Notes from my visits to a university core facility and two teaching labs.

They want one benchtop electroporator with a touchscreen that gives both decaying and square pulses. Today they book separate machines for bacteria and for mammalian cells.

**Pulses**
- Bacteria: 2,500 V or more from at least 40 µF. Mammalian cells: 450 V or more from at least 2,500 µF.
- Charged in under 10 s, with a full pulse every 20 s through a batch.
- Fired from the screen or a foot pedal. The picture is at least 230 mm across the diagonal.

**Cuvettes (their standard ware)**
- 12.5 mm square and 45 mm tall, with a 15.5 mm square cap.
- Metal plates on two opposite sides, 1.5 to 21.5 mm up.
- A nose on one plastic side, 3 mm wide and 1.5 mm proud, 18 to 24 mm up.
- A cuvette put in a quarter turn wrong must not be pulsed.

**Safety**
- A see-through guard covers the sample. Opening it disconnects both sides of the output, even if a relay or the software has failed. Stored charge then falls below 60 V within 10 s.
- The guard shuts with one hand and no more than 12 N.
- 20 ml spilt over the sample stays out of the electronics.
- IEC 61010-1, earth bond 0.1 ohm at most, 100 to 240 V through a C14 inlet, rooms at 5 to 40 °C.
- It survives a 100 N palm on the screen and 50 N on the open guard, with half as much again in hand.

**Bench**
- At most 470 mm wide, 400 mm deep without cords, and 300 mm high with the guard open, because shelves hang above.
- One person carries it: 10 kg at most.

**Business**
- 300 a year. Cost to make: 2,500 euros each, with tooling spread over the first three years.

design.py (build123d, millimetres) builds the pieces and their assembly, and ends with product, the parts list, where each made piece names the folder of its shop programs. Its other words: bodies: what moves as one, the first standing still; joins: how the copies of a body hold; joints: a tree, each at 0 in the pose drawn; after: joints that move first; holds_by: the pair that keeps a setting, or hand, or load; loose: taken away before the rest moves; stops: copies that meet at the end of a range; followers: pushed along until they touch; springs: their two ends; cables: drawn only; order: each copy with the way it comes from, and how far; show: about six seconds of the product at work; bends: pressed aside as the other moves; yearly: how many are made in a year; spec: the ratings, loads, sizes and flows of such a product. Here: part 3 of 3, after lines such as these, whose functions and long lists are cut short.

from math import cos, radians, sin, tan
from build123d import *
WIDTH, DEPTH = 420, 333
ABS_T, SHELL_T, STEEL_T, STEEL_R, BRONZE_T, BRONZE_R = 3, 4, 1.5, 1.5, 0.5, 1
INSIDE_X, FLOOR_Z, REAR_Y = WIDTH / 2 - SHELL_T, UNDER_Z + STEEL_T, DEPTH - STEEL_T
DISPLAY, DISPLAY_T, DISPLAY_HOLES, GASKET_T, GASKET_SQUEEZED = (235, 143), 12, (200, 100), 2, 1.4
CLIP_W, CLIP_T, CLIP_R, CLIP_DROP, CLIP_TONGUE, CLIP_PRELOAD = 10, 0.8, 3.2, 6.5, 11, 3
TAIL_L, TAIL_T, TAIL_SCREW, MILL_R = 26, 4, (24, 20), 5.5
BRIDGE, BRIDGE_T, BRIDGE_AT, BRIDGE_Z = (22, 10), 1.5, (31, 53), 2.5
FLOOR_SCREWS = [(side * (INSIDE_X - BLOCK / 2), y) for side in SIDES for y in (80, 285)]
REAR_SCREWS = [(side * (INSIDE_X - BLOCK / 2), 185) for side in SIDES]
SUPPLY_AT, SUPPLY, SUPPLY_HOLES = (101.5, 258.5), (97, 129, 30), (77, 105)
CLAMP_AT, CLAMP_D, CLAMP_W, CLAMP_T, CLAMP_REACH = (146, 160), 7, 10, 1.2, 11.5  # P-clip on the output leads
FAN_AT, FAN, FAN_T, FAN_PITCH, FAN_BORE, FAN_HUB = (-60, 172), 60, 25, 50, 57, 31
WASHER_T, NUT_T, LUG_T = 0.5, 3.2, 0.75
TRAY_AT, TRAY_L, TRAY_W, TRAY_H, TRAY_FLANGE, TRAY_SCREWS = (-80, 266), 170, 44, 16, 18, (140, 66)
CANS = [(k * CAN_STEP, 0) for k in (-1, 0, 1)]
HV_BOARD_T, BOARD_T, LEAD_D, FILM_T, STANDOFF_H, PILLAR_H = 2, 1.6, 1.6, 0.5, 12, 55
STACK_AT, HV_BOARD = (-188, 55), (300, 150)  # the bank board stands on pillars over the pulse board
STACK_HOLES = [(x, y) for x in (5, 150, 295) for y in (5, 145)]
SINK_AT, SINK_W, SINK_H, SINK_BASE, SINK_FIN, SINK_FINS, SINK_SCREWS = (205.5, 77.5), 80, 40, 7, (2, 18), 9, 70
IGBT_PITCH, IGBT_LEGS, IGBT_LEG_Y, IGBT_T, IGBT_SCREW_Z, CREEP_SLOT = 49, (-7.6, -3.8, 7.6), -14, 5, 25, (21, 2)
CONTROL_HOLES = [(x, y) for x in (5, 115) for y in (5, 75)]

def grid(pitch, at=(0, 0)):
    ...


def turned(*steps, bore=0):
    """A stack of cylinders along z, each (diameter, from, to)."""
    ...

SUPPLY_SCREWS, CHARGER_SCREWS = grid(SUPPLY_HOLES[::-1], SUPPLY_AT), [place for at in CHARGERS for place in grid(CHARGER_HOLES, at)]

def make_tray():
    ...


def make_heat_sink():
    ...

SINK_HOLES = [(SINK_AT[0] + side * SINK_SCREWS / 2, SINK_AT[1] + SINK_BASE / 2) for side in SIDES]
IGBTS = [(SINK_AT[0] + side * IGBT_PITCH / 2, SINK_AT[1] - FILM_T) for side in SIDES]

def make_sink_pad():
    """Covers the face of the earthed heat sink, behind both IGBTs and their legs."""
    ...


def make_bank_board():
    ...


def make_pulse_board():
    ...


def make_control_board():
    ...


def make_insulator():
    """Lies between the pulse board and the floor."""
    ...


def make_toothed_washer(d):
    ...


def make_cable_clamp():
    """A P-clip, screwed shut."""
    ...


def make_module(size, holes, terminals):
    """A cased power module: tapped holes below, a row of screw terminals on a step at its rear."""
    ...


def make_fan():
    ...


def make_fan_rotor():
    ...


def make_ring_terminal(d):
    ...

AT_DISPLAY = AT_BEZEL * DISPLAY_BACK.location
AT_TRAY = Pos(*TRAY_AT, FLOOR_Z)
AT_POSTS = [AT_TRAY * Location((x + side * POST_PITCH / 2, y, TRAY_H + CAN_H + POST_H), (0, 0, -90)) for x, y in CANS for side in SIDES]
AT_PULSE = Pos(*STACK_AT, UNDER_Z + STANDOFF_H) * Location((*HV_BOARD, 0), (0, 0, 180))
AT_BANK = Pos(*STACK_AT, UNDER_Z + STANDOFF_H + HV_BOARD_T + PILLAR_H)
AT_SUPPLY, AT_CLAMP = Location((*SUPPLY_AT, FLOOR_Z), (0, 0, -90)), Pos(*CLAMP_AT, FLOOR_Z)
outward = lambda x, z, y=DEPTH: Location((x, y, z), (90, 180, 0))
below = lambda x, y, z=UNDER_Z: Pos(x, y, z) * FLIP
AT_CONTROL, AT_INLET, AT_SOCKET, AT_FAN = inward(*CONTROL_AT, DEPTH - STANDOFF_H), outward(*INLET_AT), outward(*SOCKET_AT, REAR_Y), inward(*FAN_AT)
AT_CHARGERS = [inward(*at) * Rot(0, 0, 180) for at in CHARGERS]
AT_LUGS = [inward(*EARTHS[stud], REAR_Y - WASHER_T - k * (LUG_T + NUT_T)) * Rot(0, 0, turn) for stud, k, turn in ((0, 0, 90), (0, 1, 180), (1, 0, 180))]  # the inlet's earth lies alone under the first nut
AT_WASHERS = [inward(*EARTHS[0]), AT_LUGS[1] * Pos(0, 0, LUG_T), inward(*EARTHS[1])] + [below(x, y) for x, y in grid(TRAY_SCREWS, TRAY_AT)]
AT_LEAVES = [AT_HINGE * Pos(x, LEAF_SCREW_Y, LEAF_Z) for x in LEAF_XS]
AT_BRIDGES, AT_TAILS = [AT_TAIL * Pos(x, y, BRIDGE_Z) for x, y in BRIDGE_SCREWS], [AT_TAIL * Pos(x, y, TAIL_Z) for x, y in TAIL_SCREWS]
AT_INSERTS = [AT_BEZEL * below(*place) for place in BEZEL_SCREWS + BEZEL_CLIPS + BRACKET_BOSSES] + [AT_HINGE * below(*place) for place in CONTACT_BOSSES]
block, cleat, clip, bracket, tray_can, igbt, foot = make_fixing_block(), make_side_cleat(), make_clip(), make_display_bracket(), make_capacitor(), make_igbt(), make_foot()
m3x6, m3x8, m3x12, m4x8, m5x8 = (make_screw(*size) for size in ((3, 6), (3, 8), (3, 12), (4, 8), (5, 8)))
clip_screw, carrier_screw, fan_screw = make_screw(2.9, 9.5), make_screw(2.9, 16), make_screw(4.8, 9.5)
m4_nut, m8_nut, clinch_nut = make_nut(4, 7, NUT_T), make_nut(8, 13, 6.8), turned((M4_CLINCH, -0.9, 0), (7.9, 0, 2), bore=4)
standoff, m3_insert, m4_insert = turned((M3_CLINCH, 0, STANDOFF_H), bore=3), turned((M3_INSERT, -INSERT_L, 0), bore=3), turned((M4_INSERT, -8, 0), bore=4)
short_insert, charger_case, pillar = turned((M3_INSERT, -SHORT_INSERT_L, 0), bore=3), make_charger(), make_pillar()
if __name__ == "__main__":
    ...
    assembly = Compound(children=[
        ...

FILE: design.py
        *[place * Pos(0, 0, z) * m4_nut for place, z in zip(AT_LUGS, (LUG_T, LUG_T + WASHER_T, LUG_T))],  # Earth nut
        AT_FAN * make_fan(),  # Fan-1
        AT_FAN * make_fan_rotor(),  # Fan rotor-1
        *[outward(x, z) * fan_screw for x, z in grid((FAN_PITCH, FAN_PITCH), FAN_AT)],  # Fan screw
        AT_SUPPLY * make_module(SUPPLY, SUPPLY_HOLES, 7),  # Power supply-1
        *[below(x, y) * m3x6 for x, y in SUPPLY_SCREWS],  # Short screw
        AT_CHARGERS[0] * charger_case,  # Charger-1
        AT_CHARGERS[1] * charger_case,  # Low-range charger-1
        *[outward(x, z) * make_toothed_washer(3) for x, z in CHARGER_SCREWS],  # Charger washer
        *[outward(x, z, DEPTH + WASHER_T) * m3x6 for x, z in CHARGER_SCREWS],  # Short screw
        Pos(*STACK_AT, FLOOR_Z) * make_insulator(),  # Insulator-1
        AT_PULSE * make_pulse_board(),  # Pulse board-1
        AT_BANK * make_bank_board(),  # Bank board-1
        AT_CONTROL * make_control_board(),  # Control board-1
        *[place * Pos(x, y, -STANDOFF_H) * standoff for place, holes in ((AT_PULSE, STACK_HOLES), (AT_CONTROL, CONTROL_HOLES)) for x, y in holes],  # Standoff
        *[AT_BANK * Pos(x, y, -PILLAR_H) * pillar for x, y in STACK_HOLES],  # Pillar
        *[place * Pos(x, y, t) * m3x6 for place, holes, t in ((AT_BANK, STACK_HOLES, HV_BOARD_T), (AT_CONTROL, CONTROL_HOLES, BOARD_T)) for x, y in holes],  # Short screw
        AT_PULSE * Pos(*SINK_AT, HV_BOARD_T) * make_heat_sink(),  # Heat sink-1
        *[AT_PULSE * below(x, y, 0) * m3x8 for x, y in SINK_HOLES],  # Screw
        AT_PULSE * Location((*SINK_AT, HV_BOARD_T), (90, 0, 0)) * make_sink_pad(),  # Sink pad-1
        *[AT_PULSE * Pos(x, y, HV_BOARD_T) * igbt for x, y in IGBTS],  # IGBT
        *[AT_PULSE * Location((x, y - IGBT_T, HV_BOARD_T + IGBT_SCREW_Z), (90, 0, 0)) * m3x12 for x, y in IGBTS],  # Long screw
        AT_TRAY * make_tray(),  # Capacitor tray-1
        *[AT_TRAY * Pos(x, y, STEEL_T) * clinch_nut for x, y in grid(TRAY_SCREWS)],  # Clinch nut
        AT_TRAY * Pos(*CANS[0], TRAY_H) * tray_can,  # Film capacitor 10 uF-1
        AT_TRAY * Pos(*CANS[1], TRAY_H) * tray_can,  # Film capacitor 15 uF-1
        AT_TRAY * Pos(*CANS[2], TRAY_H) * tray_can,  # Film capacitor 25 uF-1
        *[AT_TRAY * below(x, y, TRAY_H - STEEL_T) * m8_nut for x, y in CANS],  # Can nut
        *[place * make_ring_terminal(5) for place in AT_POSTS],  # Can lug
        *[place * Pos(0, 0, LUG_T) * turned((10, 0, WASHER_T), bore=5.3) for place in AT_POSTS],  # Terminal washer
        *[place * Pos(0, 0, LUG_T + WASHER_T) * m5x8 for place in AT_POSTS],  # Terminal screw
        *[place * Pos(0, 0, WASHER_T) * m4x8 for place in AT_WASHERS[3:]],  # Case screw
        *[below(x, y) * m4x8 for x, y in FLOOR_SCREWS],  # Case screw
        *[outward(x, z) * m4x8 for x, z in REAR_SCREWS],  # Case screw
        AT_CLAMP * make_cable_clamp(),  # Cable clamp-1
        AT_CLAMP * Pos(0, 0, 2 * CLAMP_T) * m4x8,  # Case screw-15
        *[place * Pos(0, 0, t) * m3x8 for place, t in zip(AT_INSERTS, [ABS_T] * 2 + [CLIP_T] * 2 + [STEEL_T] * 4)],  # Screw
        *[place * Pos(0, 0, BRONZE_T) * m3x6 for place in AT_INSERTS[8:]],  # Short screw
        *[place * Pos(0, 0, BRONZE_T) * m3x8 for place in AT_LEAVES],  # Leaf screw
        *[AT_DISPLAY * below(x, y, -STEEL_T) * m3x6 for x, y in grid(DISPLAY_HOLES)],  # Short screw
        *[place * short_insert for place in AT_TAILS + AT_BRIDGES],  # Short insert
        *[place * Pos(0, 0, TAIL_T) * turned((7, 0, WASHER_T), bore=3.2) for place in AT_TAILS],  # Tail washer
        *[place * Pos(0, 0, TAIL_T + WASHER_T) * m3x8 for place in AT_TAILS],  # Screw
        *[place * Pos(0, 0, BRIDGE_T) * m3x6 for place in AT_BRIDGES],  # Short screw
    ])
